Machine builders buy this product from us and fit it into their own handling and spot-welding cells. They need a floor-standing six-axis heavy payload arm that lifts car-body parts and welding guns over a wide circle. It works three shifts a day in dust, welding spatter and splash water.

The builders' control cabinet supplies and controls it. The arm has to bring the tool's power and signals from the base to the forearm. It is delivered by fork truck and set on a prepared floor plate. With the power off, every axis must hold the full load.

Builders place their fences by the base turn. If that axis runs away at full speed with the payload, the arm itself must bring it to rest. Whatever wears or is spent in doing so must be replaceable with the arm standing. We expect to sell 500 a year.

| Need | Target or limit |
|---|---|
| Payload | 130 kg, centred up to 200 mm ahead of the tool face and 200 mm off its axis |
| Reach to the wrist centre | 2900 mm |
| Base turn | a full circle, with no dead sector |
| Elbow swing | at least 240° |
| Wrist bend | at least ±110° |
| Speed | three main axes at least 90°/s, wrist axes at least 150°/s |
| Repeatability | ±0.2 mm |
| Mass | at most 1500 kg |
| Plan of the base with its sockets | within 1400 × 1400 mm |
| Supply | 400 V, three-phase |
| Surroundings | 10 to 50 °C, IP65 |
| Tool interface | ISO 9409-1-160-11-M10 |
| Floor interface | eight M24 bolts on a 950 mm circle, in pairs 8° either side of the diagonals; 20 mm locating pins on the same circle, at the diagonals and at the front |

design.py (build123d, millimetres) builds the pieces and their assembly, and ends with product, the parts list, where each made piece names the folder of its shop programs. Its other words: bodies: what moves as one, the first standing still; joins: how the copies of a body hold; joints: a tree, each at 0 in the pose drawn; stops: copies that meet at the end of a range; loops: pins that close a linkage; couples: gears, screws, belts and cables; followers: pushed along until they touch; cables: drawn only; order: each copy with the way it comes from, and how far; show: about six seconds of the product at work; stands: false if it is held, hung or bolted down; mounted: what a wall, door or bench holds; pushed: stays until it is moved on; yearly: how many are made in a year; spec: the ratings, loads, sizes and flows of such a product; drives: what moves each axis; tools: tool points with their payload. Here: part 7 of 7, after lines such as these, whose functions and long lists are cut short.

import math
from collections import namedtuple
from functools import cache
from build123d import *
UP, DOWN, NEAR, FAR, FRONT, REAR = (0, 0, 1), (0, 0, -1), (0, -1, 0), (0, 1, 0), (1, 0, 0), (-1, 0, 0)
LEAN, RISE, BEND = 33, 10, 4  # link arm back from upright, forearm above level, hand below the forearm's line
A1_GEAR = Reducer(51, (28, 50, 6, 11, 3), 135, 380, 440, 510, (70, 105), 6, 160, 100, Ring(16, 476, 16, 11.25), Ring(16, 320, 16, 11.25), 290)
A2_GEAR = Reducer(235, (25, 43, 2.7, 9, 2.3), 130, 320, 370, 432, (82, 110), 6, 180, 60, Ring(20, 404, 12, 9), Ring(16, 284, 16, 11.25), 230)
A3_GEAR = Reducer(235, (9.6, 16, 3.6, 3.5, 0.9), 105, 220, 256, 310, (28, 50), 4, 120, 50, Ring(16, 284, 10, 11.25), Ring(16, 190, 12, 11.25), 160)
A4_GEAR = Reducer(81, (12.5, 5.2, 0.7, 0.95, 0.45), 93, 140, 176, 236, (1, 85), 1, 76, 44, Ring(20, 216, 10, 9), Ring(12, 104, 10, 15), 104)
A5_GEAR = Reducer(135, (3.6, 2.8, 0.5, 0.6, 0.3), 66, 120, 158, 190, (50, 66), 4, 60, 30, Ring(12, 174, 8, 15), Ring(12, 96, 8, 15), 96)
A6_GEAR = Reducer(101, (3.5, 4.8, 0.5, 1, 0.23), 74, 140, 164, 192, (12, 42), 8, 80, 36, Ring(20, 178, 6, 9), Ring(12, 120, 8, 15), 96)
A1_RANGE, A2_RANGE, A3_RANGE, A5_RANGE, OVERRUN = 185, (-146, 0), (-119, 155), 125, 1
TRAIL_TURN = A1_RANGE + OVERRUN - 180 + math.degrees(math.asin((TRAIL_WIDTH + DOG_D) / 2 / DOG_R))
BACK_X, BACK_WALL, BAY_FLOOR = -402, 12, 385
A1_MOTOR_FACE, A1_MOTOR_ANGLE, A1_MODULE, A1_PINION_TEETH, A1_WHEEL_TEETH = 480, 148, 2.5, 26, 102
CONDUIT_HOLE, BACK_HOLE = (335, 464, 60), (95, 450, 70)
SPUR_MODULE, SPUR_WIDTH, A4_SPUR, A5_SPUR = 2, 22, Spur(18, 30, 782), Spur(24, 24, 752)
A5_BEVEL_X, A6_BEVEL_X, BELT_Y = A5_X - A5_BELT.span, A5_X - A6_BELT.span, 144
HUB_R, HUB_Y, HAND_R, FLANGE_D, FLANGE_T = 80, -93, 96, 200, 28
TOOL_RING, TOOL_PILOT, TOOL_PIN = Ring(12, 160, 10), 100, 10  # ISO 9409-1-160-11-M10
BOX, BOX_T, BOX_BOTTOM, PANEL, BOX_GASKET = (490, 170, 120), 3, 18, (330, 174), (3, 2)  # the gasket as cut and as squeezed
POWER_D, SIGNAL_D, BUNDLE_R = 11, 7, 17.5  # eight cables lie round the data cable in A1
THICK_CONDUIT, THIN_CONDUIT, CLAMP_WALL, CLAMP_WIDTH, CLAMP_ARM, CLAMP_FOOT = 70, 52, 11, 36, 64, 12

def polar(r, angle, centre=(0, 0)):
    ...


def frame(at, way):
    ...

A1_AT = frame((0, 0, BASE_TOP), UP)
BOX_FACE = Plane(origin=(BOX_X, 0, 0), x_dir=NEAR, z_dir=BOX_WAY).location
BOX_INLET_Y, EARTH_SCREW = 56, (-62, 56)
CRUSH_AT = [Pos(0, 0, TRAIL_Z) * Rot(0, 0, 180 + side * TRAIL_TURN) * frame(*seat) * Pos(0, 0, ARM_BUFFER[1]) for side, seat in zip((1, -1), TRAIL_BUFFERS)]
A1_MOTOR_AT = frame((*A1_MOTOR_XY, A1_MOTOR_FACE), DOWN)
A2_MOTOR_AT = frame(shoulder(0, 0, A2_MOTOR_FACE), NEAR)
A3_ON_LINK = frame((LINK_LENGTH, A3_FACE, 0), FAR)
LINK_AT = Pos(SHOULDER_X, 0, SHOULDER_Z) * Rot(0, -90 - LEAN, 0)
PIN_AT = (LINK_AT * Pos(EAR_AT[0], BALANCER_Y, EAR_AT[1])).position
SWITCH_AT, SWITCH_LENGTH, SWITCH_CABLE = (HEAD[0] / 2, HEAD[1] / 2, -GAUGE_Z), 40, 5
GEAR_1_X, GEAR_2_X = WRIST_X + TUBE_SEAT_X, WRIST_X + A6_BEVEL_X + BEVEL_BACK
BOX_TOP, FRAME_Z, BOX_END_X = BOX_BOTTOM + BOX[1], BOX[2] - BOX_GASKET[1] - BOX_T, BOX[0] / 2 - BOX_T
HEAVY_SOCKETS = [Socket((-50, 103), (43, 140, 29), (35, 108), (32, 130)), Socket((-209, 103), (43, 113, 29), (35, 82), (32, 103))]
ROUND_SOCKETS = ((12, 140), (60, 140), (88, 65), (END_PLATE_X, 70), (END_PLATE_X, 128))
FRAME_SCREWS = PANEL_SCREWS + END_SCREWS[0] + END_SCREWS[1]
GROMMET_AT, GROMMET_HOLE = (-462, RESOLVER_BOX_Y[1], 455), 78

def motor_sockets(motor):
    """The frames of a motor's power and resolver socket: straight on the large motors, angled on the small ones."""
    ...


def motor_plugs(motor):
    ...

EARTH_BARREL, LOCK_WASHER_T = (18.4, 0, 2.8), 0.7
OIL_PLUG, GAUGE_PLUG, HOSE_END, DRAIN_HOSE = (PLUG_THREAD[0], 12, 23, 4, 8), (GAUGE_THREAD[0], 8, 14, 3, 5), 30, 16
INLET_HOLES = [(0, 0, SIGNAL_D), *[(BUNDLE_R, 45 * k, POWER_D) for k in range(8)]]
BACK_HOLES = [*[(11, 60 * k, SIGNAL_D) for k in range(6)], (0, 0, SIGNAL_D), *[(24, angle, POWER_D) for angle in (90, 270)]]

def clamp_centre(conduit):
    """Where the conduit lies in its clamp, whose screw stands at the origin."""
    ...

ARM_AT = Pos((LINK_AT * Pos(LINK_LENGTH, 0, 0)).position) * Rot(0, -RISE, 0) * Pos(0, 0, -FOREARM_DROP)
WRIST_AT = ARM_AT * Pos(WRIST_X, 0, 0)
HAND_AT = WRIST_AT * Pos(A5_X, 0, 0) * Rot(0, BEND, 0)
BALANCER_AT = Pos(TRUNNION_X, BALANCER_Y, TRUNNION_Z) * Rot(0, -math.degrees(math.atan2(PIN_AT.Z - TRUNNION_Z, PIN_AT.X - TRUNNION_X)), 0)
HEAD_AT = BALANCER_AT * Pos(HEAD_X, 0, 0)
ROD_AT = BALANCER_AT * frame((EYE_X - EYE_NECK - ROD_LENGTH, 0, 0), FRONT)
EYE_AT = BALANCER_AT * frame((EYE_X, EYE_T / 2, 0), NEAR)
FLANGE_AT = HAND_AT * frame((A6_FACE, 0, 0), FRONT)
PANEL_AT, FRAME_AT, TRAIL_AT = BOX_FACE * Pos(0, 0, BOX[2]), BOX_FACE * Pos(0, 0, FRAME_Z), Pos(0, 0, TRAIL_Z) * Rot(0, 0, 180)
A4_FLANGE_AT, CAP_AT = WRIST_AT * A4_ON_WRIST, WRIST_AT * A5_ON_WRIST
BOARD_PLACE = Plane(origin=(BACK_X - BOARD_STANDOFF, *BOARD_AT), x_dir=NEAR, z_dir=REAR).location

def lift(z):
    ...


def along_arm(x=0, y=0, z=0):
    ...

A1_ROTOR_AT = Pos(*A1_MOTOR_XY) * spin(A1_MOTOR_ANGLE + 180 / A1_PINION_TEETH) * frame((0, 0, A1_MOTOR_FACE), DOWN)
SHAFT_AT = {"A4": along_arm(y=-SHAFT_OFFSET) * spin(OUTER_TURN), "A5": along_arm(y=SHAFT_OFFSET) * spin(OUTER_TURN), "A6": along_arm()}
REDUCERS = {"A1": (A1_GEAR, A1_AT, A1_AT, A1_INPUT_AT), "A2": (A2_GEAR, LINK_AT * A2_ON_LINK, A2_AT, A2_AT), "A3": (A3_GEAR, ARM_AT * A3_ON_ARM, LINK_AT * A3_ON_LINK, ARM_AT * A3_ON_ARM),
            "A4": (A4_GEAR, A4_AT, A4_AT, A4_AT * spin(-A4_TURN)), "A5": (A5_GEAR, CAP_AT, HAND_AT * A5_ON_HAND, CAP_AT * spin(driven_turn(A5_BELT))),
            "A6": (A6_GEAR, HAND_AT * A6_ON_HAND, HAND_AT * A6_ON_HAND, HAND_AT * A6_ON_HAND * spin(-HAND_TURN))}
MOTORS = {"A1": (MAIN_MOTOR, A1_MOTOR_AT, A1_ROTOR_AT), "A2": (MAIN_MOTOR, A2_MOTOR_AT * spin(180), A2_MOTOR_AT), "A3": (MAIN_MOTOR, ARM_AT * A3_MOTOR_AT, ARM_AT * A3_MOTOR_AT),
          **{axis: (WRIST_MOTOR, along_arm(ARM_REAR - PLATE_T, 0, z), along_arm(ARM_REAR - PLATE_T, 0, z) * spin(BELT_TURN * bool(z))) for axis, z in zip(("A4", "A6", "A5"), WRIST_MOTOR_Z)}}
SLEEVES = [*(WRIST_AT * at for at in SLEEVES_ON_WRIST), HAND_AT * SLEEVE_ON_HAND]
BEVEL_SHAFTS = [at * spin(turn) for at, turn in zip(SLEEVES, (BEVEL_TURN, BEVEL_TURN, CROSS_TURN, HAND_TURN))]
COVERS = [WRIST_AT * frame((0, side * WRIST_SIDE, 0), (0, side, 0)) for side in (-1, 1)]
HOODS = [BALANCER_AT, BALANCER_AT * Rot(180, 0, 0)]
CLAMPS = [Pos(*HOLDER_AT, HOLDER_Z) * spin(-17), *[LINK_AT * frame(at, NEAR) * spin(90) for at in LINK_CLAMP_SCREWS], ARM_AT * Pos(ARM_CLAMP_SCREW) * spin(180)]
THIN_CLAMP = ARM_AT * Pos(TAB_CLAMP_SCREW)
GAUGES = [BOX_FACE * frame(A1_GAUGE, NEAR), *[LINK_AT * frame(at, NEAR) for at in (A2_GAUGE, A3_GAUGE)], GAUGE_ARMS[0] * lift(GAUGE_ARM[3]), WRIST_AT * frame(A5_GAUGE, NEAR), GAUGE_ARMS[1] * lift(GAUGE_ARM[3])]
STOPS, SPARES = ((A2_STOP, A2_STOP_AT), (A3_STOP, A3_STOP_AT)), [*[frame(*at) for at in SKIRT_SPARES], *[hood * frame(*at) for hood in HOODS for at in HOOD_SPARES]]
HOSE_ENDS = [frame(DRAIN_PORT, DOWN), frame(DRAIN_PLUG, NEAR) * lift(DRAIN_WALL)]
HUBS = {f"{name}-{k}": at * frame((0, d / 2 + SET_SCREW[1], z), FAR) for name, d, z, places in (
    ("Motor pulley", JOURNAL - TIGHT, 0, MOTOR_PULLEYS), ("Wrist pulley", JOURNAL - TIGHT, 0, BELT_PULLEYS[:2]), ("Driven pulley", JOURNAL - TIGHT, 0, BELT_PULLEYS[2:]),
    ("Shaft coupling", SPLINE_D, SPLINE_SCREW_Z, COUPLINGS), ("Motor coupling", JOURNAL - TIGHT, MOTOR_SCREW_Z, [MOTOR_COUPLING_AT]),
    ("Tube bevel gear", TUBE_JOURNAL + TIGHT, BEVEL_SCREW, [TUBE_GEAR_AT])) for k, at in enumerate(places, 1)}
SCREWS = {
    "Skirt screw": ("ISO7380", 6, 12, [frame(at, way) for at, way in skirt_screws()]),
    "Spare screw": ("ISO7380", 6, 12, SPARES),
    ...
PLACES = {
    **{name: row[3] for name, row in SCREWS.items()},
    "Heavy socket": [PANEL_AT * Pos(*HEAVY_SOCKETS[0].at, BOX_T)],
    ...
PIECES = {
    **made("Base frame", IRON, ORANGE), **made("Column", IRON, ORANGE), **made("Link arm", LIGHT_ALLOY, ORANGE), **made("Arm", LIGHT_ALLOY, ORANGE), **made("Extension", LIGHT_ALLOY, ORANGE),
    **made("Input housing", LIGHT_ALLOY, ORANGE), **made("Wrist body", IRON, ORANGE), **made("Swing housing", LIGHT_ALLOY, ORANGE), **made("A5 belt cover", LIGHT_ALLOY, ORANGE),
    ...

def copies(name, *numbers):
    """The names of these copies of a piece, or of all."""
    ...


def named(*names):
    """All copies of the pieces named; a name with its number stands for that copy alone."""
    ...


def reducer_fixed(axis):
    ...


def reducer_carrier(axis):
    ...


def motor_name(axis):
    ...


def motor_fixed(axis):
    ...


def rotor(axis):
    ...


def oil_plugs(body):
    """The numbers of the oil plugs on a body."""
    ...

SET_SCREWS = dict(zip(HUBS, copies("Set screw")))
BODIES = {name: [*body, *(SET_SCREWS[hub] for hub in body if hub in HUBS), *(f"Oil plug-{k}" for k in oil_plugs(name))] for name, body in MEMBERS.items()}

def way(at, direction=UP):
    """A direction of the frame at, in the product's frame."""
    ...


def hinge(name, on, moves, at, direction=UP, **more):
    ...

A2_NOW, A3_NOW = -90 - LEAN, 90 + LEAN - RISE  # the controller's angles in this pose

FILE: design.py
JOINTS = [
    hinge("A1", "base", "column", A1_AT, range=[-A1_RANGE, A1_RANGE]),
    hinge("trailing stop", "base", "trailing stop", TRAIL_AT, range=[-TRAIL_TURN, TRAIL_TURN]),
    hinge("A2", "column", "link arm", LINK_AT, FAR, range=[end - A2_NOW for end in A2_RANGE]),
    hinge("A3", "link arm", "arm", LINK_AT * A3_ON_LINK, range=[end - A3_NOW for end in A3_RANGE]),
    hinge("A4", "arm", "wrist", WRIST_AT, FRONT, range=[-350, 350]),
    hinge("A5", "wrist", "hand", HAND_AT, FAR, range=[-A5_RANGE - BEND, A5_RANGE - BEND]),
    hinge("A6", "hand", "flange", FLANGE_AT, range=[-350, 350]),
    # The rod runs 195 out against 75 to 120 bar at rest, and pulls with 26 to 41 kN: it takes up to 6.6 kNm off A2. A quick stroke at 55 C reaches 190 bar
    hinge("balancer swing", "column", "balancer", BALANCER_AT, FAR),
    {"name": "balancer stroke", "type": "slide", "on": "balancer", "moves": "balancer rod", "at": list(ROD_AT.position), "axis": way(ROD_AT)},
    *[hinge(name, on, name, at) for name, on, at in (
        ("A1 input", "column", A1_AT), ("A1 rotor", "column", A1_MOTOR_AT), ("A2 rotor", "column", A2_MOTOR_AT), ("A3 rotor", "arm", MOTORS["A3"][1]),
        ("A4 input", "arm", along_arm(A4_SPUR.x)), ("A4 shaft", "arm", SHAFT_AT["A4"]), ("A4 rotor", "arm", MOTORS["A4"][1]),
        ("A5 input", "wrist", REDUCERS["A5"][3]), ("A5 bevel", "wrist", SLEEVES[0] * lift(BELT_Y)), ("A5 tube", "wrist", along_arm(GEAR_1_X)), ("A5 shaft", "arm", SHAFT_AT["A5"]), ("A5 rotor", "arm", MOTORS["A5"][1]),
        ("A6 input", "hand", SLEEVES[3] * lift(BELT_Y)), ("A6 cross shaft", "hand", SLEEVES[2] * lift(BELT_Y)), ("A6 bevel", "wrist", SLEEVES[1] * lift(BELT_Y)), ("A6 rotor", "wrist", along_arm(GEAR_2_X)))]]


def reduced(follows, axis, ratio):
    return {"follows": follows, "drive": axis, "ratio": ratio, "between": [f"{axis} reducer input-1", f"{axis} reducer {'case' if axis == 'A2' else 'output'}-1"], "unit": True}


def geared(follows, drive, ratio, *between):
    return {"follows": follows, "drive": drive, "ratio": ratio, "between": list(between)}


def belted(follows, drive, belt, *between):
    return {"follows": follows, "drive": drive, "between": list(between), "belt": belt}


A1_STAGE, A4_STAGE, A5_STAGE = A1_WHEEL_TEETH / A1_PINION_TEETH, A4_SPUR.wheel / A4_SPUR.pinion, A5_SPUR.wheel / A5_SPUR.pinion
# The wrist is a differential: to hold their axes still, the A5 and A6 motors turn with A4, and the A6 motor with A5 too.
COUPLES = [
    reduced("A1 input", "A1", -A1_GEAR.ratio), geared("A1 rotor", "A1 input", A1_STAGE, "A1 pinion-1", "A1 wheel-1"),
    reduced("A2 rotor", "A2", A2_GEAR.ratio), reduced("A3 rotor", "A3", A3_GEAR.ratio),
    reduced("A4 input", "A4", A4_GEAR.ratio), geared("A4 shaft", "A4 input", -A4_STAGE, "A4 pinion-1", "A4 wheel-1"), belted("A4 rotor", "A4 shaft", "Rear belt-1", "Motor pulley-1", "Rear pulley-1"),
    reduced("A5 input", "A5", A5_GEAR.ratio), belted("A5 bevel", "A5 input", "A5 belt-1", "Wrist pulley-1", "Driven pulley-2"), geared("A5 tube", "A5 bevel", 1, "Tube bevel gear-1", "Bevel gear-1"),
    geared("A5 shaft", "A5 tube", -A5_STAGE, "A5 pinion-1", "A5 wheel-1"), belted("A5 rotor", "A5 shaft", "Rear belt-2", "Motor pulley-2", "Rear pulley-2"),
    reduced("A6 input", "A6", A6_GEAR.ratio), geared("A6 cross shaft", "A6 input", -1, "Bevel gear-3", "Bevel gear-4"), belted("A6 bevel", "A6 cross shaft", "A6 belt-1", "Wrist pulley-2", "Driven pulley-1"),
    geared("A6 rotor", "A6 bevel", -1, "Inner bevel gear-1", "Bevel gear-2")]


def drive(axis, motor_torque, ratio, speed, efficiency, **more):
    """Rated and peak torque at the joint, from the motor's and the gearing."""
    return {"joint": axis, "by": [motor_fixed(axis)[1], rotor(axis)], "rated": round(motor_torque[0] * ratio * efficiency), "peak": round(motor_torque[1] * ratio * efficiency), "speed": speed, "brake": True, **more}


MAIN_TORQUE, WRIST_TORQUE = (22, 55), (10, 25)
DRIVES = [drive("A1", MAIN_TORQUE, A1_GEAR.ratio * A1_STAGE, 110, 0.85), drive("A2", MAIN_TORQUE, A2_GEAR.ratio, 110, 0.88), drive("A3", MAIN_TORQUE, A3_GEAR.ratio, 100, 0.88),
          drive("A4", WRIST_TORQUE, A4_GEAR.ratio * A4_STAGE, 170, 0.8), drive("A5", WRIST_TORQUE, A5_GEAR.ratio * A5_STAGE, 170, 0.75, **{"with": "A4"}),
          drive("A6", WRIST_TORQUE, A6_GEAR.ratio, 238, 0.75, **{"with": "A4"})]


def put(names, at=Pos(), direction=UP, travel=400, **more):
    """A step in which these copies come from a direction of the frame at."""
    return [{"put": named(*names) if names[0][0] != "@" else names, "from": way(at, direction), "travel": travel, **more}]


def unit(names, at, direction, travel):
    return [{"put": names, "from": way(at, direction), "travel": travel}]


def fit(name, *numbers, travel=60):
    """Steps in which copies go in along their own axes; those that go the same way share a step."""
    steps_by_way = {}
    for copy in copies(name, *numbers):
        direction = way(PLACES[name][int(copy.rsplit("-", 1)[1]) - 1])
        steps_by_way.setdefault(tuple(round(v, 3) + 0 for v in direction), {"put": [], "from": direction, "travel": travel})["put"].append(copy)
    return list(steps_by_way.values())


def fit_round_corner(name, number, lift_by, onward):
    """A step in which a copy comes from the side, and then goes in along its own axis."""
    return [{"put": copies(name, number), "path": [way(PLACES[name][number - 1], (0, 0, lift_by)), list(onward)]}]


def screw_in(name, size=None, index=0):
    return fit(name, *(range(size * index + 1, size * index + size + 1) if size else ()), travel=SCREWS[name][2] + 5)


def group(name, first, *steps_after):
    return [{"group": name, "steps": [{"put": first}, *[step for part in steps_after for step in part]]}]


def rings(name, k=1):
    return [f"{name} inner ring-{k}", f"{name} outer ring-{k}"]


def whole_reducer(axis):
    return [*reducer_fixed(axis), *reducer_carrier(axis), f"{axis} reducer input-1"]


def whole_motor(axis):
    return [*motor_fixed(axis), rotor(axis)]


def sealed_reducer(axis, *steps_after):
    _, case, output, _ = REDUCERS[axis]
    return group(f"{axis} reducer", whole_reducer(axis), put([f"{axis} case O-ring"], case, UP, 260), put([f"{axis} output O-ring"], output, DOWN, 50), *steps_after)


def sealed_motor(axis, *steps_after):
    return group(f"{axis} motor", whole_motor(axis), put([f"Motor O-ring-{axis[1]}"], MOTORS[axis][1], UP, 70), *steps_after)


def hub_on(hub, at, direction, travel=40):
    """A hub slides on over its key, and its set screw is run down on the shaft."""
    return [*put([hub], at, direction, travel), *put([SET_SCREWS[hub]], HUBS[hub], UP, 30)]


def belts_on(*belts):
    return [{"put": [belt], "in_place": "wound"} for belt in named(*belts)]


def motor_on(axis, what):
    return [*unit(what, MOTORS[axis][1], DOWN, 320), *screw_in(f"{motor_name(axis)[0]} screw", 4, motor_name(axis)[1])]


def cartridge(k):
    at, shaft = SLEEVES[k - 1], BEVEL_SHAFTS[k - 1]
    return [*group(f"bevel shaft {k}", [f"Bevel shaft-{k}"], fit("Key", 2 * k + 2), put([f"Bevel gear-{k}"], shaft, DOWN, 40)),
            *group(f"cartridge {k}", [f"Bevel sleeve-{k}"], put([f"Bore circlip-{2 * k + 3}"], at, DOWN, 30), put([f"Bore circlip-{2 * k + 4}"], at, UP, 40), unit(rings("Cartridge bearing", 2 * k - 1), at, DOWN, 30),
                   unit(rings("Cartridge bearing", 2 * k), at, UP, 40), put([f"@bevel shaft {k}"], at, DOWN, 120), fit("Cone shim", k, travel=50), put([f"Drive shaft circlip-{k + 3}"], at, UP, 50), put([f"Cartridge shim-{k}"], at, DOWN, 100),
                   *[put([seal], at, UP, 50) for seal in copies("Cartridge seal")[k - 1:k]], fit("Key", 2 * k + 3), *[hub_on(pulley, at, UP) for pulley in named("Wrist pulley", "Driven pulley-1")[k - 1:k]])]


def drive_shaft(k, name, *steps_after):
    return group(f"drive shaft {k}", [name], unit(rings("Shaft bearing", k), ARM_AT, FRONT, 110), put([f"Drive shaft circlip-{k}"], ARM_AT, FRONT, 100), hub_on(f"Shaft coupling-{k}", ARM_AT, FRONT), *steps_after)


def gauge(k):
    """A gauge cartridge is built, and then screwed in."""
    at = GAUGES[k - 1]
    return [*group(f"gauge pin {k}", [f"Gauge pin-{k}"], put([f"Gauge clip-{2 * k}"], at, REAR, 8)),
            *group(f"gauge {k}", [f"Gauge cartridge-{k}"], fit("Gauge spring", k, travel=30), put([f"@gauge pin {k}"], at, UP, 50), put([f"Gauge clip-{2 * k - 1}"], at, REAR, 10), fit("Gauge plug", k, travel=10)),
            *put([f"@gauge {k}"], at, UP, 26)]


def gauge_arm(k, axis):
    return fit("Gauge arm", k, travel=20) + screw_in("Gauge arm screw", 2, k - 1) + gauge(axis)


def stop_on(name, k):
    at = STOPS[k][1]
    return [*fit("Stop dowel", 2 * k + 1, 2 * k + 2, travel=30), *put([name], at, UP, 80), *screw_in(f"{name} screw"), *fit("Stop buffer", 2 * k + 1, 2 * k + 2, travel=20)]


def crush_tube(k):
    at = CRUSH_AT[k - 1]
    return [*group(f"crush tube {k}", [f"Crush tube-{k}"], put([f"Crush cap-{2 * k - 1}"], at, DOWN, 15), put([f"Crush cap-{2 * k}"], at, UP, 15)), *put([f"@crush tube {k}"], travel=60), *screw_in("Crush tube screw", 1, k - 1)]


def spares(*numbers):
    return fit("Spare screw", *numbers, travel=15) + fit("Spare nut", *numbers, travel=15)


def earth_on(k):
    return fit("Lock washer", k, travel=160) + fit("Earth terminal", k, travel=160)


def panel_steps(name, heavy, round_sockets):
    return [*group(name.lower(), [f"{name}-1"], *[fit("Housing nut", *range(4 * k - 3, 4 * k + 1), travel=10) + fit("Clinch nut", k) + fit(socket) + screw_in("Socket screw", 4, k - 1)
                                                  + earth_on(k + 1) + fit("Bonding screw", k) for k, socket in heavy],
                   fit("Round socket", *round_sockets) + put(copies("Socket nut", *round_sockets), PANEL_AT, DOWN, 30) if round_sockets else []), *put([f"@{name.lower()}"], PANEL_AT, UP, 60)]


# The motor plate, the forearm's flanges, the cartridges and the belt covers go on with flange sealant. At the end all seven gear rooms are filled with oil.
# The wrist goes on before its motors, so that the three splines can turn into their couplings. The A6 motor comes last: through its hole the two rear belts are set and measured.
ORDER = [
    {"put": ["Base frame-1"]}, *put(["Cable tube seal"], travel=40), *put(["Drain sleeve"], direction=FAR, travel=60), *fit("Hose end", travel=20), *fit("Oil plug", *oil_plugs("base")),
    *[step for k in (1, 2) for step in crush_tube(k)],
    *group("connector box", ["Connector box-1"], put(["Box end-1"], BOX_FACE, REAR, 20), put(["Box end-2"], BOX_FACE, FRONT, 20), put(["Box frame"], BOX_FACE, UP, 20),
           *[[{"put": [nut], "path": [way(BOX_FACE, (0, 0, -10)), way(BOX_FACE, (-0.2 * x * (abs(x) < PANEL[0] / 2), math.copysign(50, BOX_TOP / 2 - y), 0)), way(BOX_FACE, (0, 0, 40))]}]
             for nut, (x, y) in zip(copies("Panel nut"), FRAME_SCREWS)]),
    *put(["@connector box"], BOX_FACE, UP, 100), *fit("Box screw", travel=160), *put(["Inlet bush"], BOX_FACE, UP, 160), *earth_on(1), *fit("Earth screw", travel=160),
    *fit("Dowel", 2, travel=20), *fit("Diamond pin", 4, travel=20), *put(["Gauge bracket"], travel=100), *screw_in("Bracket screw"), *gauge(1), *put(["Box gasket"], BOX_FACE, UP, 20),
    *panel_steps("Connector panel", [(1, "Heavy socket")], [1, 2, 3]), *panel_steps("Supply plate", [(2, "Tool socket")], []), *panel_steps("Signal plate", [], [4, 5]), *screw_in("Panel screw"),
    *group("trailing stop", ["Trailing stop-1"], fit("Arm buffer", 2, 3, travel=20)), *put(["@trailing stop"], travel=60),
    *sealed_reducer("A1", put(["A1 wheel"], travel=40), screw_in("A1 wheel screw")),
    *group("column", ["Column-1"], put(["@A1 reducer"], direction=DOWN, travel=160), screw_in("A1 case screw"), put(["Dog pin"], direction=DOWN, travel=90)),
    *put(["@column"], travel=140), *screw_in("A1 output screw"), *put(["Cable tube"], travel=600), *fit("Oil plug", *oil_plugs("column")),
    *sealed_motor("A1", put(["A1 pinion"], A1_ROTOR_AT, UP, 70), put(["A1 pinion washer"], A1_ROTOR_AT, UP, 20), screw_in("A1 pinion screw")), *motor_on("A1", ["@A1 motor"]), *stop_on("A2 stop", 0),
    *put(["Harness grommet"], direction=NEAR), *put(["Back grommet"], direction=REAR, travel=120), *put(["Conduit clamp-1"], direction=NEAR, travel=300), *fit("Clamp screw", 1, travel=700),
    *sealed_reducer("A2"), *group("link arm", ["Link arm-1"], put(["@A2 reducer"], LINK_AT, FAR, 60), screw_in("A2 case screw"), fit("Oil plug", *oil_plugs("link arm")), gauge(2), gauge(3)),
    *put(["@link arm"], direction=NEAR, travel=500), *screw_in("A2 output screw"), *sealed_motor("A2"), *motor_on("A2", ["@A2 motor"]),
    *group("piston", ["Piston rod-1"], put(["Piston O-ring"], ROD_AT, DOWN, 60), put(["Piston"], ROD_AT, DOWN, 70), put(["Piston nut"], ROD_AT, DOWN, 25),
           put(["Piston seal"], ROD_AT, DOWN, 60), [{"put": ["Guide band-1"], "in_place": "wound"}]),
    *group("cylinder head", ["Cylinder head-1"], put(["Rod bush"], HEAD_AT, FRONT, 40), put(["Rod wiper"], HEAD_AT, FRONT, 20), put(["Rod seal"], HEAD_AT, REAR, 30), put(["Head O-ring"], HEAD_AT, REAR, 20),
           fit("Oil plug", *oil_plugs("balancer")), put(["Pressure gauge", "Filling valve"], HEAD_AT, NEAR, 20), put(["Bursting disc", "Pressure switch"], HEAD_AT, FAR, 20), fit("Cover standoff"), put(["Accumulator"], HEAD_AT, REAR, 30)),
    *group("rod eye", ["Rod eye-1"], unit(rings("Eye bearing"), EYE_AT, UP, 50), put(["Grease nipple"], EYE_AT, FAR, 10)),
    *[step for k in (1, 2) for step in group(f"balancer cover {k}", [f"Balancer cover-{k}"], spares(2 * k + 3, 2 * k + 4))],
    *group("balancer", ["Yoke-1"], fit("Pivot bush", 1, 2), put(["Breather"], BALANCER_AT, REAR, 20), put(["Cylinder tube"], BALANCER_AT, FRONT, 30), put(["@piston"], BALANCER_AT, FRONT, 300),
           put(["@cylinder head"], BALANCER_AT, FRONT, 500), screw_in("Tie rod"), fit("Tie nut", travel=25), put(["@rod eye"], BALANCER_AT, FRONT, 50), screw_in("Eye lock screw"),
           *[put([f"@balancer cover {k}"], hood, NEAR, 180) for k, hood in enumerate(HOODS, 1)], screw_in("Balancer cover screw"), fit("Blind grommet", travel=20)),
    *put(["@balancer"], BALANCER_AT, REAR, 800), *put(["Trunnion pin-1"], direction=NEAR, travel=100), *put(["Trunnion pin-2"], direction=FAR, travel=100), *fit("Trunnion screw"),
    *put(["Eye pin"], direction=NEAR, travel=200), *screw_in("Eye pin screw"),
    *drive_shaft(1, "Outer drive shaft-1"), *drive_shaft(2, "Outer drive shaft-2"), *drive_shaft(3, "Middle drive shaft-1", fit("Key", 3), hub_on("Motor coupling-1", ARM_AT, REAR)),
    *sealed_reducer("A3"), *sealed_motor("A3"),
    *group("arm", ["Arm-1"], put(["A3 input seal"], ARM_AT, NEAR, 120), put(["@A3 reducer"], ARM_AT, NEAR, 300), screw_in("A3 case screw"), motor_on("A3", ["@A3 motor"]), fit("Stopper", *range(1, 9), travel=20),
           stop_on("A3 stop", 1), fit("Arm buffer", 1, travel=20), fit("Oil plug", *oil_plugs("arm")[:2]), fit("Dowel", 1, travel=15), fit("Diamond pin", 1, 2, travel=15),
           *[unit(rings("Rear bearing", k), ARM_AT, REAR, 80) for k in (1, 2)], put(["Rear bearing circlip"], ARM_AT, REAR, 80),
           *[put([f"@drive shaft {k}"], ARM_AT, FRONT, 800) for k in (1, 2, 3)], put(["Bore circlip-4"], ARM_AT, FRONT, 130),
           put(["Pulley spacer"], ARM_AT, REAR, 60), fit("Key", 1, 2, travel=10), put(["Rear pulley"], ARM_AT, REAR, 60), fit("Pulley washer"), screw_in("Pulley screw")),
    *put(["@arm"], direction=FAR, travel=500), *put(["A3 screw ring"], direction=NEAR, travel=300), *screw_in("A3 output screw"),
    *put(["Extension"], ARM_AT, FRONT, 200), *screw_in("Extension screw"), *put(["Guide dowel"], ARM_AT, FRONT, 20),
    *[step for k in (1, 2, 3, 4) for step in cartridge(k)], *sealed_reducer("A6"), *group("tool flange", ["Tool flange-1"], put(["End cap"], HAND_AT, FRONT, 20)),
    *group("hand", ["Swing housing-1"], unit(rings("Hub bearing"), HAND_AT, NEAR, 40), put(["Hub seal"], HAND_AT, NEAR, 20), put(["@cartridge 4"], HAND_AT, FRONT, 160), screw_in("Cartridge screw", 4, 3),
           put(["@A6 reducer"], HAND_AT, FRONT, 60), screw_in("A6 case screw"), put(["@tool flange"], HAND_AT, FRONT, 30), screw_in("Flange screw"), fit("Oil plug", *oil_plugs("hand")),
           fit("Hand buffer", travel=20), gauge_arm(2, 6)),
    *group("inner shaft", ["A6 inner shaft-1"], fit("Small key", 1), put(["Inner bevel gear"], ARM_AT, FRONT, 40), put(["Small shaft circlip-5"], ARM_AT, FRONT, 20)),
    *group("tube shaft", ["A5 tube shaft-1"], *[unit([cup, needles], ARM_AT, FRONT, 40) for cup, needles in zip(copies("Needle bearing cup"), copies("Needle bearing needles"))],
           unit(rings("Front tube bearing"), ARM_AT, FRONT, 110), put(["Tube bearing shim-2"], ARM_AT, FRONT, 90), hub_on("Tube bevel gear-1", ARM_AT, FRONT, 90), put(["@inner shaft"], ARM_AT, FRONT, 500), put(["Small shaft circlip-4"], ARM_AT, REAR, 80),
           put(["Inner shaft shim-2"], ARM_AT, REAR, 80)),
    *group("input stage", ["Input housing-1"], unit(rings("Shaft bearing", 4), ARM_AT, REAR, 90), *[unit(rings("Small bearing", k), ARM_AT, REAR, 90) for k in (4, 3)], put(["A4 pinion spacer", "Pinion spacer"], ARM_AT, REAR, 70),
           *[unit(rings("Small bearing", k), ARM_AT, REAR, 40) for k in (1, 2)], put(copies("Bore circlip", 1, 2, 3), ARM_AT, REAR, 30), unit(rings("Rear tube bearing"), ARM_AT, FRONT, 100),
           put(["A4 pinion", "A5 pinion"], ARM_AT, FRONT, 210), put(copies("Small shaft circlip", 1, 2), ARM_AT, REAR, 60), put(copies("Input seal", 1, 2), ARM_AT, REAR, 60), fit("Oil plug", *oil_plugs("arm")[2:])),
    *sealed_reducer("A4"), *sealed_reducer("A5"), *group("A5 reducer cap", ["A5 reducer cap-1"], put(["A5 input seal"], CAP_AT, UP, 20), fit("Cap plug", travel=15)),
    *group("A4 flange", ["A4 flange-1"], put(["Wrist O-ring"], A4_FLANGE_AT, DOWN, 20), fit("Diamond pin", 3, travel=15)),
    *group("wrist", ["Wrist body-1"], put(["@tube shaft"], ARM_AT, REAR, 200), put(["Tube bearing shim-1"], ARM_AT, REAR, 420),
           put(["Tube bearing circlip"], ARM_AT, REAR, 420), put(["@hand"], HAND_AT, FRONT, 250), put(["@A5 reducer"], WRIST_AT, FAR, 100),
           screw_in("A5 output screw"), put(["@A5 reducer cap"], WRIST_AT, FAR, 60), screw_in("A5 case screw"), hub_on("Driven pulley-2", WRIST_AT, FAR), fit("Stopper", *range(9, 17), travel=30), gauge(5),
           *[put([f"@cartridge {k + 1}"], SLEEVES[k], UP, 130) + screw_in("Cartridge screw", 4, k) for k in range(3)],
           belts_on("A5 belt", "A6 belt"), fit("Belt tensioner"), screw_in("Tensioner screw", 2, 0), put(["A6 belt cover"], COVERS[0], UP, 40), put(["A5 belt cover"], COVERS[1], UP, 40), screw_in("Cover screw"),
           fit("Oil plug", *oil_plugs("wrist")), put(["@A4 flange"], ARM_AT, REAR, 360), screw_in("A4 output screw"), put(["@A4 reducer"], ARM_AT, REAR, 350), screw_in("A4 carrier screw"), put(["A4 wheel"], ARM_AT, REAR, 180),
           fit("Small key", 2), put(["A5 wheel"], ARM_AT, REAR, 150), put(["Wheel circlip"], ARM_AT, REAR, 130), put(["@input stage"], ARM_AT, REAR, 210), screw_in("Input housing screw"),
           put(["Inner shaft shim-1"], ARM_AT, REAR, 60), put(["Small shaft circlip-3"], ARM_AT, REAR, 60), put(["Input seal-3"], ARM_AT, REAR, 60)),
    *put(["@wrist"], ARM_AT, FRONT, 150), *[step for k in range(1, 9) for step in fit_round_corner("A4 case screw", k, 175, way(ARM_AT, (0, 0, 100 if k > 4 else -100)))], *gauge_arm(1, 4),
    *belts_on("Rear belt"), *fit("Rear tensioner"), *put(["Motor plate"], ARM_AT, REAR, 60), *screw_in("Motor plate screw"),
    *group("A4 motor", whole_motor("A4"), hub_on("Motor pulley-1", ARM_AT, FRONT)), *motor_on("A4", ["@A4 motor"]),
    *group("A5 motor", whole_motor("A5"), hub_on("Motor pulley-2", ARM_AT, FRONT)), *motor_on("A5", ["@A5 motor"]), *screw_in("Tensioner screw", 2, 1), *motor_on("A6", whole_motor("A6")),
    *[step for name in ("Main power plug", "Resolver plug") for step in fit_round_corner(name, 1, 14, (0, 0, 500)) + fit_round_corner(name, 2, 14, (0, 200, 0)) + fit(name, 3, travel=20)],
    *fit("Power plug", travel=20), *fit("Resolver plug", 4, 5, 6, travel=20), *put(["Plug guard"], ARM_AT, FAR, 200), *screw_in("Guard screw"),
    *fit("Board standoff"), *put(["Resolver board"], direction=REAR, travel=40), *screw_in("Board screw"), *fit("Box standoff"), *put(["Resolver gasket"], direction=REAR, travel=160),
    *group("resolver box", ["Resolver box-1"], put(["Resolver side"], direction=NEAR, travel=20), put(["Conduit side"], direction=FAR, travel=20), put(["Conduit grommet"], direction=FAR, travel=20), put(["Switch grommet"], direction=REAR, travel=20)),
    *put(["@resolver box"], direction=REAR, travel=160), *screw_in("Resolver box screw"),
    *[step for k in (2, 3, 4) for step in put([f"Conduit clamp-{k}"], CLAMPS[k - 1], UP, 30)], *put(["Harness clamp"], THIN_CLAMP, UP, 100), *fit("Clamp screw", 2, 3, 4, 5, travel=35),
    *[step for k, side in ((1, NEAR), (2, FAR)) for step in group(f"fork pocket {k}", [f"Pocket floor-{k}"], put([f"Pocket roof-{k}"], travel=30)) + put([f"@fork pocket {k}"], direction=side, travel=100)],
    *screw_in("Pocket bolt"),
    *group("skirt", ["Skirt-1"], spares(3, 4)), *put(["@skirt"], direction=NEAR, travel=500), *group("far skirt", ["Far skirt-1"], spares(1, 2)), *put(["@far skirt"], direction=FAR, travel=500), *screw_in("Skirt screw"),
]

PRESSED = [("Cable tube-1", "Column-1"), ("Dog pin-1", "Column-1"), ("Cable tube seal-1", "Base frame-1"), ("Drain sleeve-1", "Base frame-1"),
           *zip(copies("Crush cap"), copies("Crush tube", 1, 1, 2, 2)), ("Inlet bush-1", "Base frame-1"), ("Back grommet-1", "Column-1"), ("A3 input seal-1", "Arm-1"), ("Pivot bush-1", "Yoke-1"), ("Pivot bush-2", "Yoke-1"),
           ("Eye bearing outer ring-1", "Rod eye-1"), *[(part, "Cylinder head-1") for part in named("Rod bush", "Rod seal", "Rod wiper")], *[(cup, "A5 tube shaft-1") for cup in copies("Needle bearing cup")],
           ("A4 wheel-1", "A4 reducer input-1"), ("A5 wheel-1", "A5 tube shaft-1"),  # warmed to 130 C, and slid on
           ("Tube bevel gear-1", "A5 tube shaft-1"), ("Inner bevel gear-1", "A6 inner shaft-1"), *zip(copies("Bevel gear"), copies("Bevel shaft", 1, 2, 3, 4)),  # on the bench, against the shaft's other end
           ("Piston seal-1", "Piston-1"),  # stretched into its groove
           *[(seal, "Input housing-1") for seal in copies("Input seal")], *zip(copies("Cartridge seal"), copies("Bevel sleeve", 1, 2, 3)),
           ("A5 input seal-1", "A5 reducer cap-1"), ("Hub seal-1", "Swing housing-1"), ("End cap-1", "Tool flange-1"),
           *zip(copies("Stop dowel"), ["Column-1"] * 2 + ["Arm-1"] * 2), *zip(named("Dowel", "Diamond pin"), named("Arm", "Base frame", "Arm", "Arm", "A4 flange", "Base frame")), ("Guide dowel-1", "Extension-1"),
           ("Hub bearing outer ring-1", "Swing housing-1"), ("Rear tube bearing outer ring-1", "Input housing-1"), ("Front tube bearing inner ring-1", "A5 tube shaft-1"),
           *[(nut, "Box frame-1") for nut in copies("Panel nut")], *zip(copies("Clinch nut"), ["Connector panel-1", "Supply plate-1"]),
           *zip(copies("Housing nut"), ["Connector panel-1"] * 4 + ["Supply plate-1"] * 4),
           *zip(copies("Stopper"), ["Arm-1"] * 8 + ["Wrist body-1"] * 8)]
WELDED = [*[(f"Pocket floor-{k}", f"Pocket roof-{k}") for k in (1, 2)], *[(part, "Connector box-1") for part in named("Box end", "Box frame")], *[(end, "Box frame-1") for end in copies("Box end")],
          *[(side, "Resolver box-1") for side in named("Resolver side", "Conduit side")]]
JOINS = [*[[*pair, "press"] for pair in PRESSED], *[[*pair, "weld"] for pair in WELDED], *[[clip, "Arm-1", "clamp"] for clip in copies("Rear bearing circlip")]]  # these are sprung into their grooves


def way_points(body, at, *points):
    return [(body, (at * Pos(point)).position) for point in points]


def headings(points):
    """The way on at each point: that of the arc through it and its two neighbours."""
    legs = [b - a for (_, a), (_, b) in zip(points, points[1:])]
    return [(a / a.length**2 + b / b.length**2).normalized() for a, b in zip([legs[0], *legs], [*legs, legs[-1]])]


def cable(d, points, finish="black rubber"):
    heads = headings(points)
    return {"d": d, "finish": finish, "through": [[body, [round(v, 1) for v in point], [round(v, 3) for v in head]] for (body, point), head in zip(points, heads)]}


def beside(points, r, angle, across=(0.3, 0.9, 0.3)):
    """The way of one cable in a bundle: r from its middle, at an angle from across that does not twist along it."""
    across, result = Vector(across), []
    for (body, point), head in zip(points, headings(points)):
        across = (across - head * across.dot(head)).normalized()
        result.append((body, Plane(origin=point, x_dir=across, z_dir=head).from_local_coords(polar(r, angle))))
    return result


def from_plug(axis, k):
    """Out of a motor's power plug (0) or its resolver plug (1)."""
    motor, case, _ = MOTORS[axis]
    length = motor_plugs(motor)[k][2]
    return way_points("column" if axis in ("A1", "A2") else "arm", case * motor_sockets(motor)[k], (0, 0, length), (0, 0, length + 6))


def in_clamp(body, at, conduit, sense=1):
    x, _, z = clamp_centre(conduit)
    return way_points(body, at, (x, -sense * 24, z), (x, sense * 24, z))


# From the connector box, round a slack loop in the base frame, and up the tube through A1
THROUGH_A1 = [*way_points("base", BOX_FACE, *[(0, BOX_INLET_Y, z) for z in (22, 8, -20, -55)]),
              *way_points("base", Pos(), (-330, 20, 50), (-230, 120, 40), (-80, 200, 40), (90, 170, 40), (160, 70, 45), (110, -5, 66), (22, -8, 125)), *way_points("column", Pos(), (0, 0, 210), (0, 0, 350), (0, 0, 465), (0, 0, 486))]
# The harness's conduit: out of the tower, up inside the link arm, and over the elbow
HARNESS = [*way_points("column", Pos(), (CONDUIT_HOLE[0], -25, CONDUIT_HOLE[1]), (CONDUIT_HOLE[0], -70, CONDUIT_HOLE[1]), (305, -150, 463), (258, -215, 463), (240, -285, 474), (278, -338, 508)),
           *way_points("link arm", LINK_AT, (-150, -330, 70), (-70, -300, -5), (30, -285, -30), (260, -280, -30), (540, -295, -25), (820, -305, -15), (1050, -290, -10), (1140, -300, -9), (1212, -348, -28)),
           *way_points("arm", ARM_AT, (84, -385, 104), (176, -365, 142), (255, -270, 150)), *in_clamp("arm", THIN_CLAMP, THIN_CONDUIT), *way_points("arm", ARM_AT, (246, -88, 166), (222, -10, 186), (220, 70, 186))]
# The tool supply's conduit: round the column, up the outside of the link arm, and over the elbow
TOOL_SUPPLY = [*way_points("column", Pos(GROMMET_AT), (0, -10, 0), (0, 30, 0), (0, 44, 0)), *way_points("column", Pos(), (-430, 350, 442), (-330, 415, 434), (-180, 448, 428), (30, 450, 418), (240, 380, 402), (385, 230, 394), (450, 40, 398)),
               *in_clamp("column", CLAMPS[0], THICK_CONDUIT, -1), *way_points("column", Pos(), (428, -285, 422), (405, -385, 436), (390, -452, 510)), *way_points("link arm", LINK_AT, (-70, -472, 10), (40, -462, -28)),
               *in_clamp("link arm", CLAMPS[1], THICK_CONDUIT, -1), *way_points("link arm", LINK_AT, (301, -462, -24), (456, -476, 10), (626, -478, 20), (800, -470, 16), (930, -458, 4)),
               *in_clamp("link arm", CLAMPS[2], THICK_CONDUIT, -1), *way_points("link arm", LINK_AT, (1150, -480, -4), (1236, -520, -46)),
               *way_points("arm", ARM_AT, (122, -530, 126), (231, -495, 162), (312, -380, 186), (340, -220, 206)), *in_clamp("arm", CLAMPS[3], THICK_CONDUIT, -1)]
TOOL_LEADS = [[(340, 24, 196), (400, 40, 172), (470, 24, 152), (540, 0, 146)], [(335, 22, 178), (380, 50, 150), (425, 70, 122), (470, 92, 96)]]  # they wait for the user's tool
TO_HARNESS = way_points("column", Pos(), (180, 35, 520), (262, 55, 486), (325, 30, 468))
FROM_BOARD = way_points("column", Pos(), *[(BACK_X + x, *BACK_HOLE[:2]) for x in (-14, -4, 16)], (-335, 112, 468), (-305, 155, 528), (-240, 201, 580), (-100, 205, 568), (20, 203, 545))
ABOVE_A3_MOTOR = [(150, 135, 190), (0, 125, 192)]
ON_ARM = {"A3": [(220, 150, 160), (215, 205, 105)], "A4": [*ABOVE_A3_MOTOR, (-125, 122, 140), (-160, 120, 0), (-200, 110, -110)], "A5": [*ABOVE_A3_MOTOR, (-130, 115, 185)],
          "A6": [*ABOVE_A3_MOTOR, (-115, 122, 150), (-190, 112, 62)]}
BOARD_SOCKETS = [(-57.5 + 23 * k, -28) for k in range(6)] + [(0, 30)]  # six resolvers and the data line
# From the pressure switch, out of the rear of the counterbalance's cover, and in a slack loop to the resolver board
SWITCH_LEAD = [*way_points("balancer", HEAD_AT * frame(SWITCH_AT, FAR), (0, 0, SWITCH_LENGTH), (0, 0, SWITCH_LENGTH + 4)),
               *way_points("balancer", BALANCER_AT, (369, 133, -62), (349, 140, -64), (295, 138, -70), (200, 130, -76), (60, 112, -82), (-40, 95, -82), (-100, 45, -40), (-160, 0, 0), (-200, 0, 0)),
               *way_points("column", Pos(), (-630, -104, 555), (-605, -16, 493)),
               *way_points("column", BOARD_PLACE, (75, -118, 135), (75, -118, 112), (75, -118, 98), (75, -98, 66), (75, -59, 57), (74, -18, 46), (72, 0, 9))]

def to_board(k):
    x, y = BOARD_SOCKETS[k]
    return [*beside(FROM_BOARD, *BACK_HOLES[k][:2], FAR)[::-1], *way_points("column", BOARD_PLACE, (x / 2, -118, 38), (x, y - 45, 62 - y / 3), (x, y - 8, 42 - y / 6), (x, y, 9))]


def up_the_arm(k, r, turn):
    axis = f"A{k + 1}"
    return beside(TO_HARNESS + HARNESS + way_points("arm", ARM_AT, *ON_ARM[axis]), r, 90 * k + turn)


def power_cable(k):
    onward = ([(25, -5, 550), (70, 20, 586), (82, 62, 596)], [(0, 10, 590), (15, 90, 690), (60, 160, 740), (115, 166, 765)], *[[(25, 0, 535), (90, 10, 548)]] * 4)[k]
    return cable(POWER_D, [*way_points("base", PANEL_AT * Pos(*HEAVY_SOCKETS[0].at), (8 - 16 * (k % 2), 16 - 16 * (k // 2), -16), (8 - 16 * (k % 2), 16 - 16 * (k // 2), -19)), *beside(THROUGH_A1, *INLET_HOLES[k + 1][:2], FAR), *way_points("column", Pos(), *onward),
                           *(up_the_arm(k, 8, 0) if k > 1 else []), *from_plug(f"A{k + 1}", 0)[::-1]])


def resolver_cable(k):
    back = ([(62, 100, 592), (64, 150, 580), (55, 188, 558)], [(115, 166, 733), (70, 175, 700), (60, 195, 600)], *[[(115, 85, 540), (85, 170, 548)]] * 4)[k]
    return cable(SIGNAL_D, [*from_plug(f"A{k + 1}", 1), *(up_the_arm(k, 15, 45)[::-1] if k > 1 else []), *way_points("column", Pos(), *back), *to_board(k)])


def tool_lead(k):
    side = 1 - 2 * k
    return cable(POWER_D, [*way_points("base", PANEL_AT * Pos(*HEAVY_SOCKETS[1].at), (0, 12 * side, -16), (0, 12 * side, -19), (14, 12 * side - 3, -48), (50, 12 * side - 10, -64), (145, 12 * side - 34, -66)), *beside(THROUGH_A1, *INLET_HOLES[k + 7][:2], FAR),
                           *way_points("column", Pos(), (22, 30, 545 + 12 * side), (64, 95, 545 + 19 * side), (68, 160, 545 + 19 * side)), *beside(FROM_BOARD, *BACK_HOLES[k + 7][:2], FAR)[::-1],
                           *way_points("column", Pos(GROMMET_AT), (12, -105, 12 * side)), *beside(TOOL_SUPPLY, 12, 90 * side), *way_points("arm", ARM_AT, *TOOL_LEADS[k])])


def earth_lead(socket, terminal, *points):
    """From the earth contact of a heavy socket, through points about it, into the barrel of a ring terminal."""
    x, _, z = EARTH_BARREL
    return cable(3.6, [*way_points("base", PANEL_AT * Pos(*HEAVY_SOCKETS[socket].at), *points), *way_points("base", PLACES["Earth terminal"][terminal], (x + 5, 0, z), (x - 5, 0, z))], "#9ac230 plastic")


DRAIN = [*way_points("base", HOSE_ENDS[0], (0, 0, 12), (0, 0, HOSE_END + 4)), *way_points("base", Pos(), (0, 130, 110), (0, 260, 70)), *way_points("base", HOSE_ENDS[1], (0, 0, HOSE_END + 10), (0, 0, 12))]
EARTH_LEADS = [earth_lead(0, 0, (-6, 36, -16), (-6, 36, -60), (-10, 14, -102)), *[earth_lead(k, k + 1, (6, 36, -16), (6, 36, -20), (10, 44, -38), (22, 54, -34), (27, 51, -17), (27, 38, -9)) for k in (0, 1)]]

# Supply, from the cabinet, which is left out:
#   400 V three-phase from each axis's drive: 16 A rated and 40 A for a second on A1 to A3, 7.5 and 19 A on the wrist. With 1.4 Nm/A a motor needs 370 V at A2's 4300 rpm.
#     Heavy socket-1 has 18 contacts of 40 A for them, and one power cable (4 x 2.5 mm2 with earth) runs to each motor's power plug.
#   24 V, 1 A a brake, from the cabinet's brake output: a pair in the same cable. The two-channel stop circuit in the cabinet cuts the drives and this rail, and the brakes close.
#   24 V, 0.3 A for the resolver board: Round socket-1 and the data cable, which also takes positions, temperatures and the pressure switch's state back.
#   5 V and 3.3 V, made on the board: it excites each resolver, and reads it and the winding's sensor, through one resolver cable a motor.
#   Earth: from Heavy socket-1 to each motor, and by leads of 6 mm2 to screws of their own in the base and the two plates. The fuses are in the cabinet, and on the board for its own 24 V.
#   The tool's power and signals: Tool socket-1 and two cables through the thick conduit. Round sockets 2 to 5 are left free for the user's options.
# The bundles are tied together and to the castings; the ties are not drawn
CABLES = [*[power_cable(k) for k in range(6)], *[resolver_cable(k) for k in range(6)],
          cable(SIGNAL_D, [*way_points("base", PANEL_AT * Pos(*ROUND_SOCKETS[0]), (0, 0, -11), (0, 0, -14)), *THROUGH_A1, *way_points("column", Pos(), (22, 30, 535), (64, 95, 545), (68, 160, 545)), *to_board(6)]),
          cable(THIN_CONDUIT, HARNESS, "#2c2d30 plastic"), cable(THICK_CONDUIT, TOOL_SUPPLY, "#2c2d30 plastic"), tool_lead(0), tool_lead(1), *EARTH_LEADS, cable(DRAIN_HOSE, DRAIN), cable(SWITCH_CABLE, SWITCH_LEAD)]
SHOW = [{"move": {"A1": -35, "A2": 50, "A3": -25, "A5": 60}, "seconds": 1.6}, {"move": {"A2": 72, "A3": -20, "A4": 90, "A6": 180}, "seconds": 1.2},
        {"move": {"A1": 60, "A2": 40, "A3": -45, "A4": -60, "A5": -70, "A6": -180}, "seconds": 2}, {"move": {f"A{k}": 0 for k in range(1, 7)}, "seconds": 1.6}]

product = {
    "name": "Six-axis heavy payload arm, 130 kg at 2900 mm",
    "yearly": 500,
    "pieces": PIECES,
    "bodies": BODIES,
    "joins": JOINS,
    "joints": JOINTS,
    "loops": [{"between": ["balancer rod", "link arm"], "at": list(PIN_AT), "axis": list(FAR)}],
    "stops": [{"joint": "trailing stop", "at": side * TRAIL_TURN, "between": [f"Arm buffer-{k + 1}", f"Crush cap-{2 * k - 1}"]} for side, k in ((1, 1), (-1, 2))],
    "followers": [{"joint": "trailing stop", "between": ["Trailing stop-1", "Dog pin-1"], "pushed": True}],
    "couples": COUPLES,
    "drives": DRIVES,
    "tools": [{"on": "Tool flange-1", "at": list((FLANGE_AT * lift(FLANGE_T)).position), "payload_kg": 130}],
    "cables": CABLES,
    "order": ORDER,
    "show": SHOW,
    "stands": False,
    "mounted": ["Base frame-1"],
    "spec": {"grams": 1255000, "volts": 400, "mates": [["Tool flange-1", f"PCD {TOOL_RING.pcd}"]],
             "loads": [{"in": "Cylinder tube-1", "bar": 250}, {"on": "Tool flange-1", "newtons": 1275, "way": list(DOWN)}]},
}
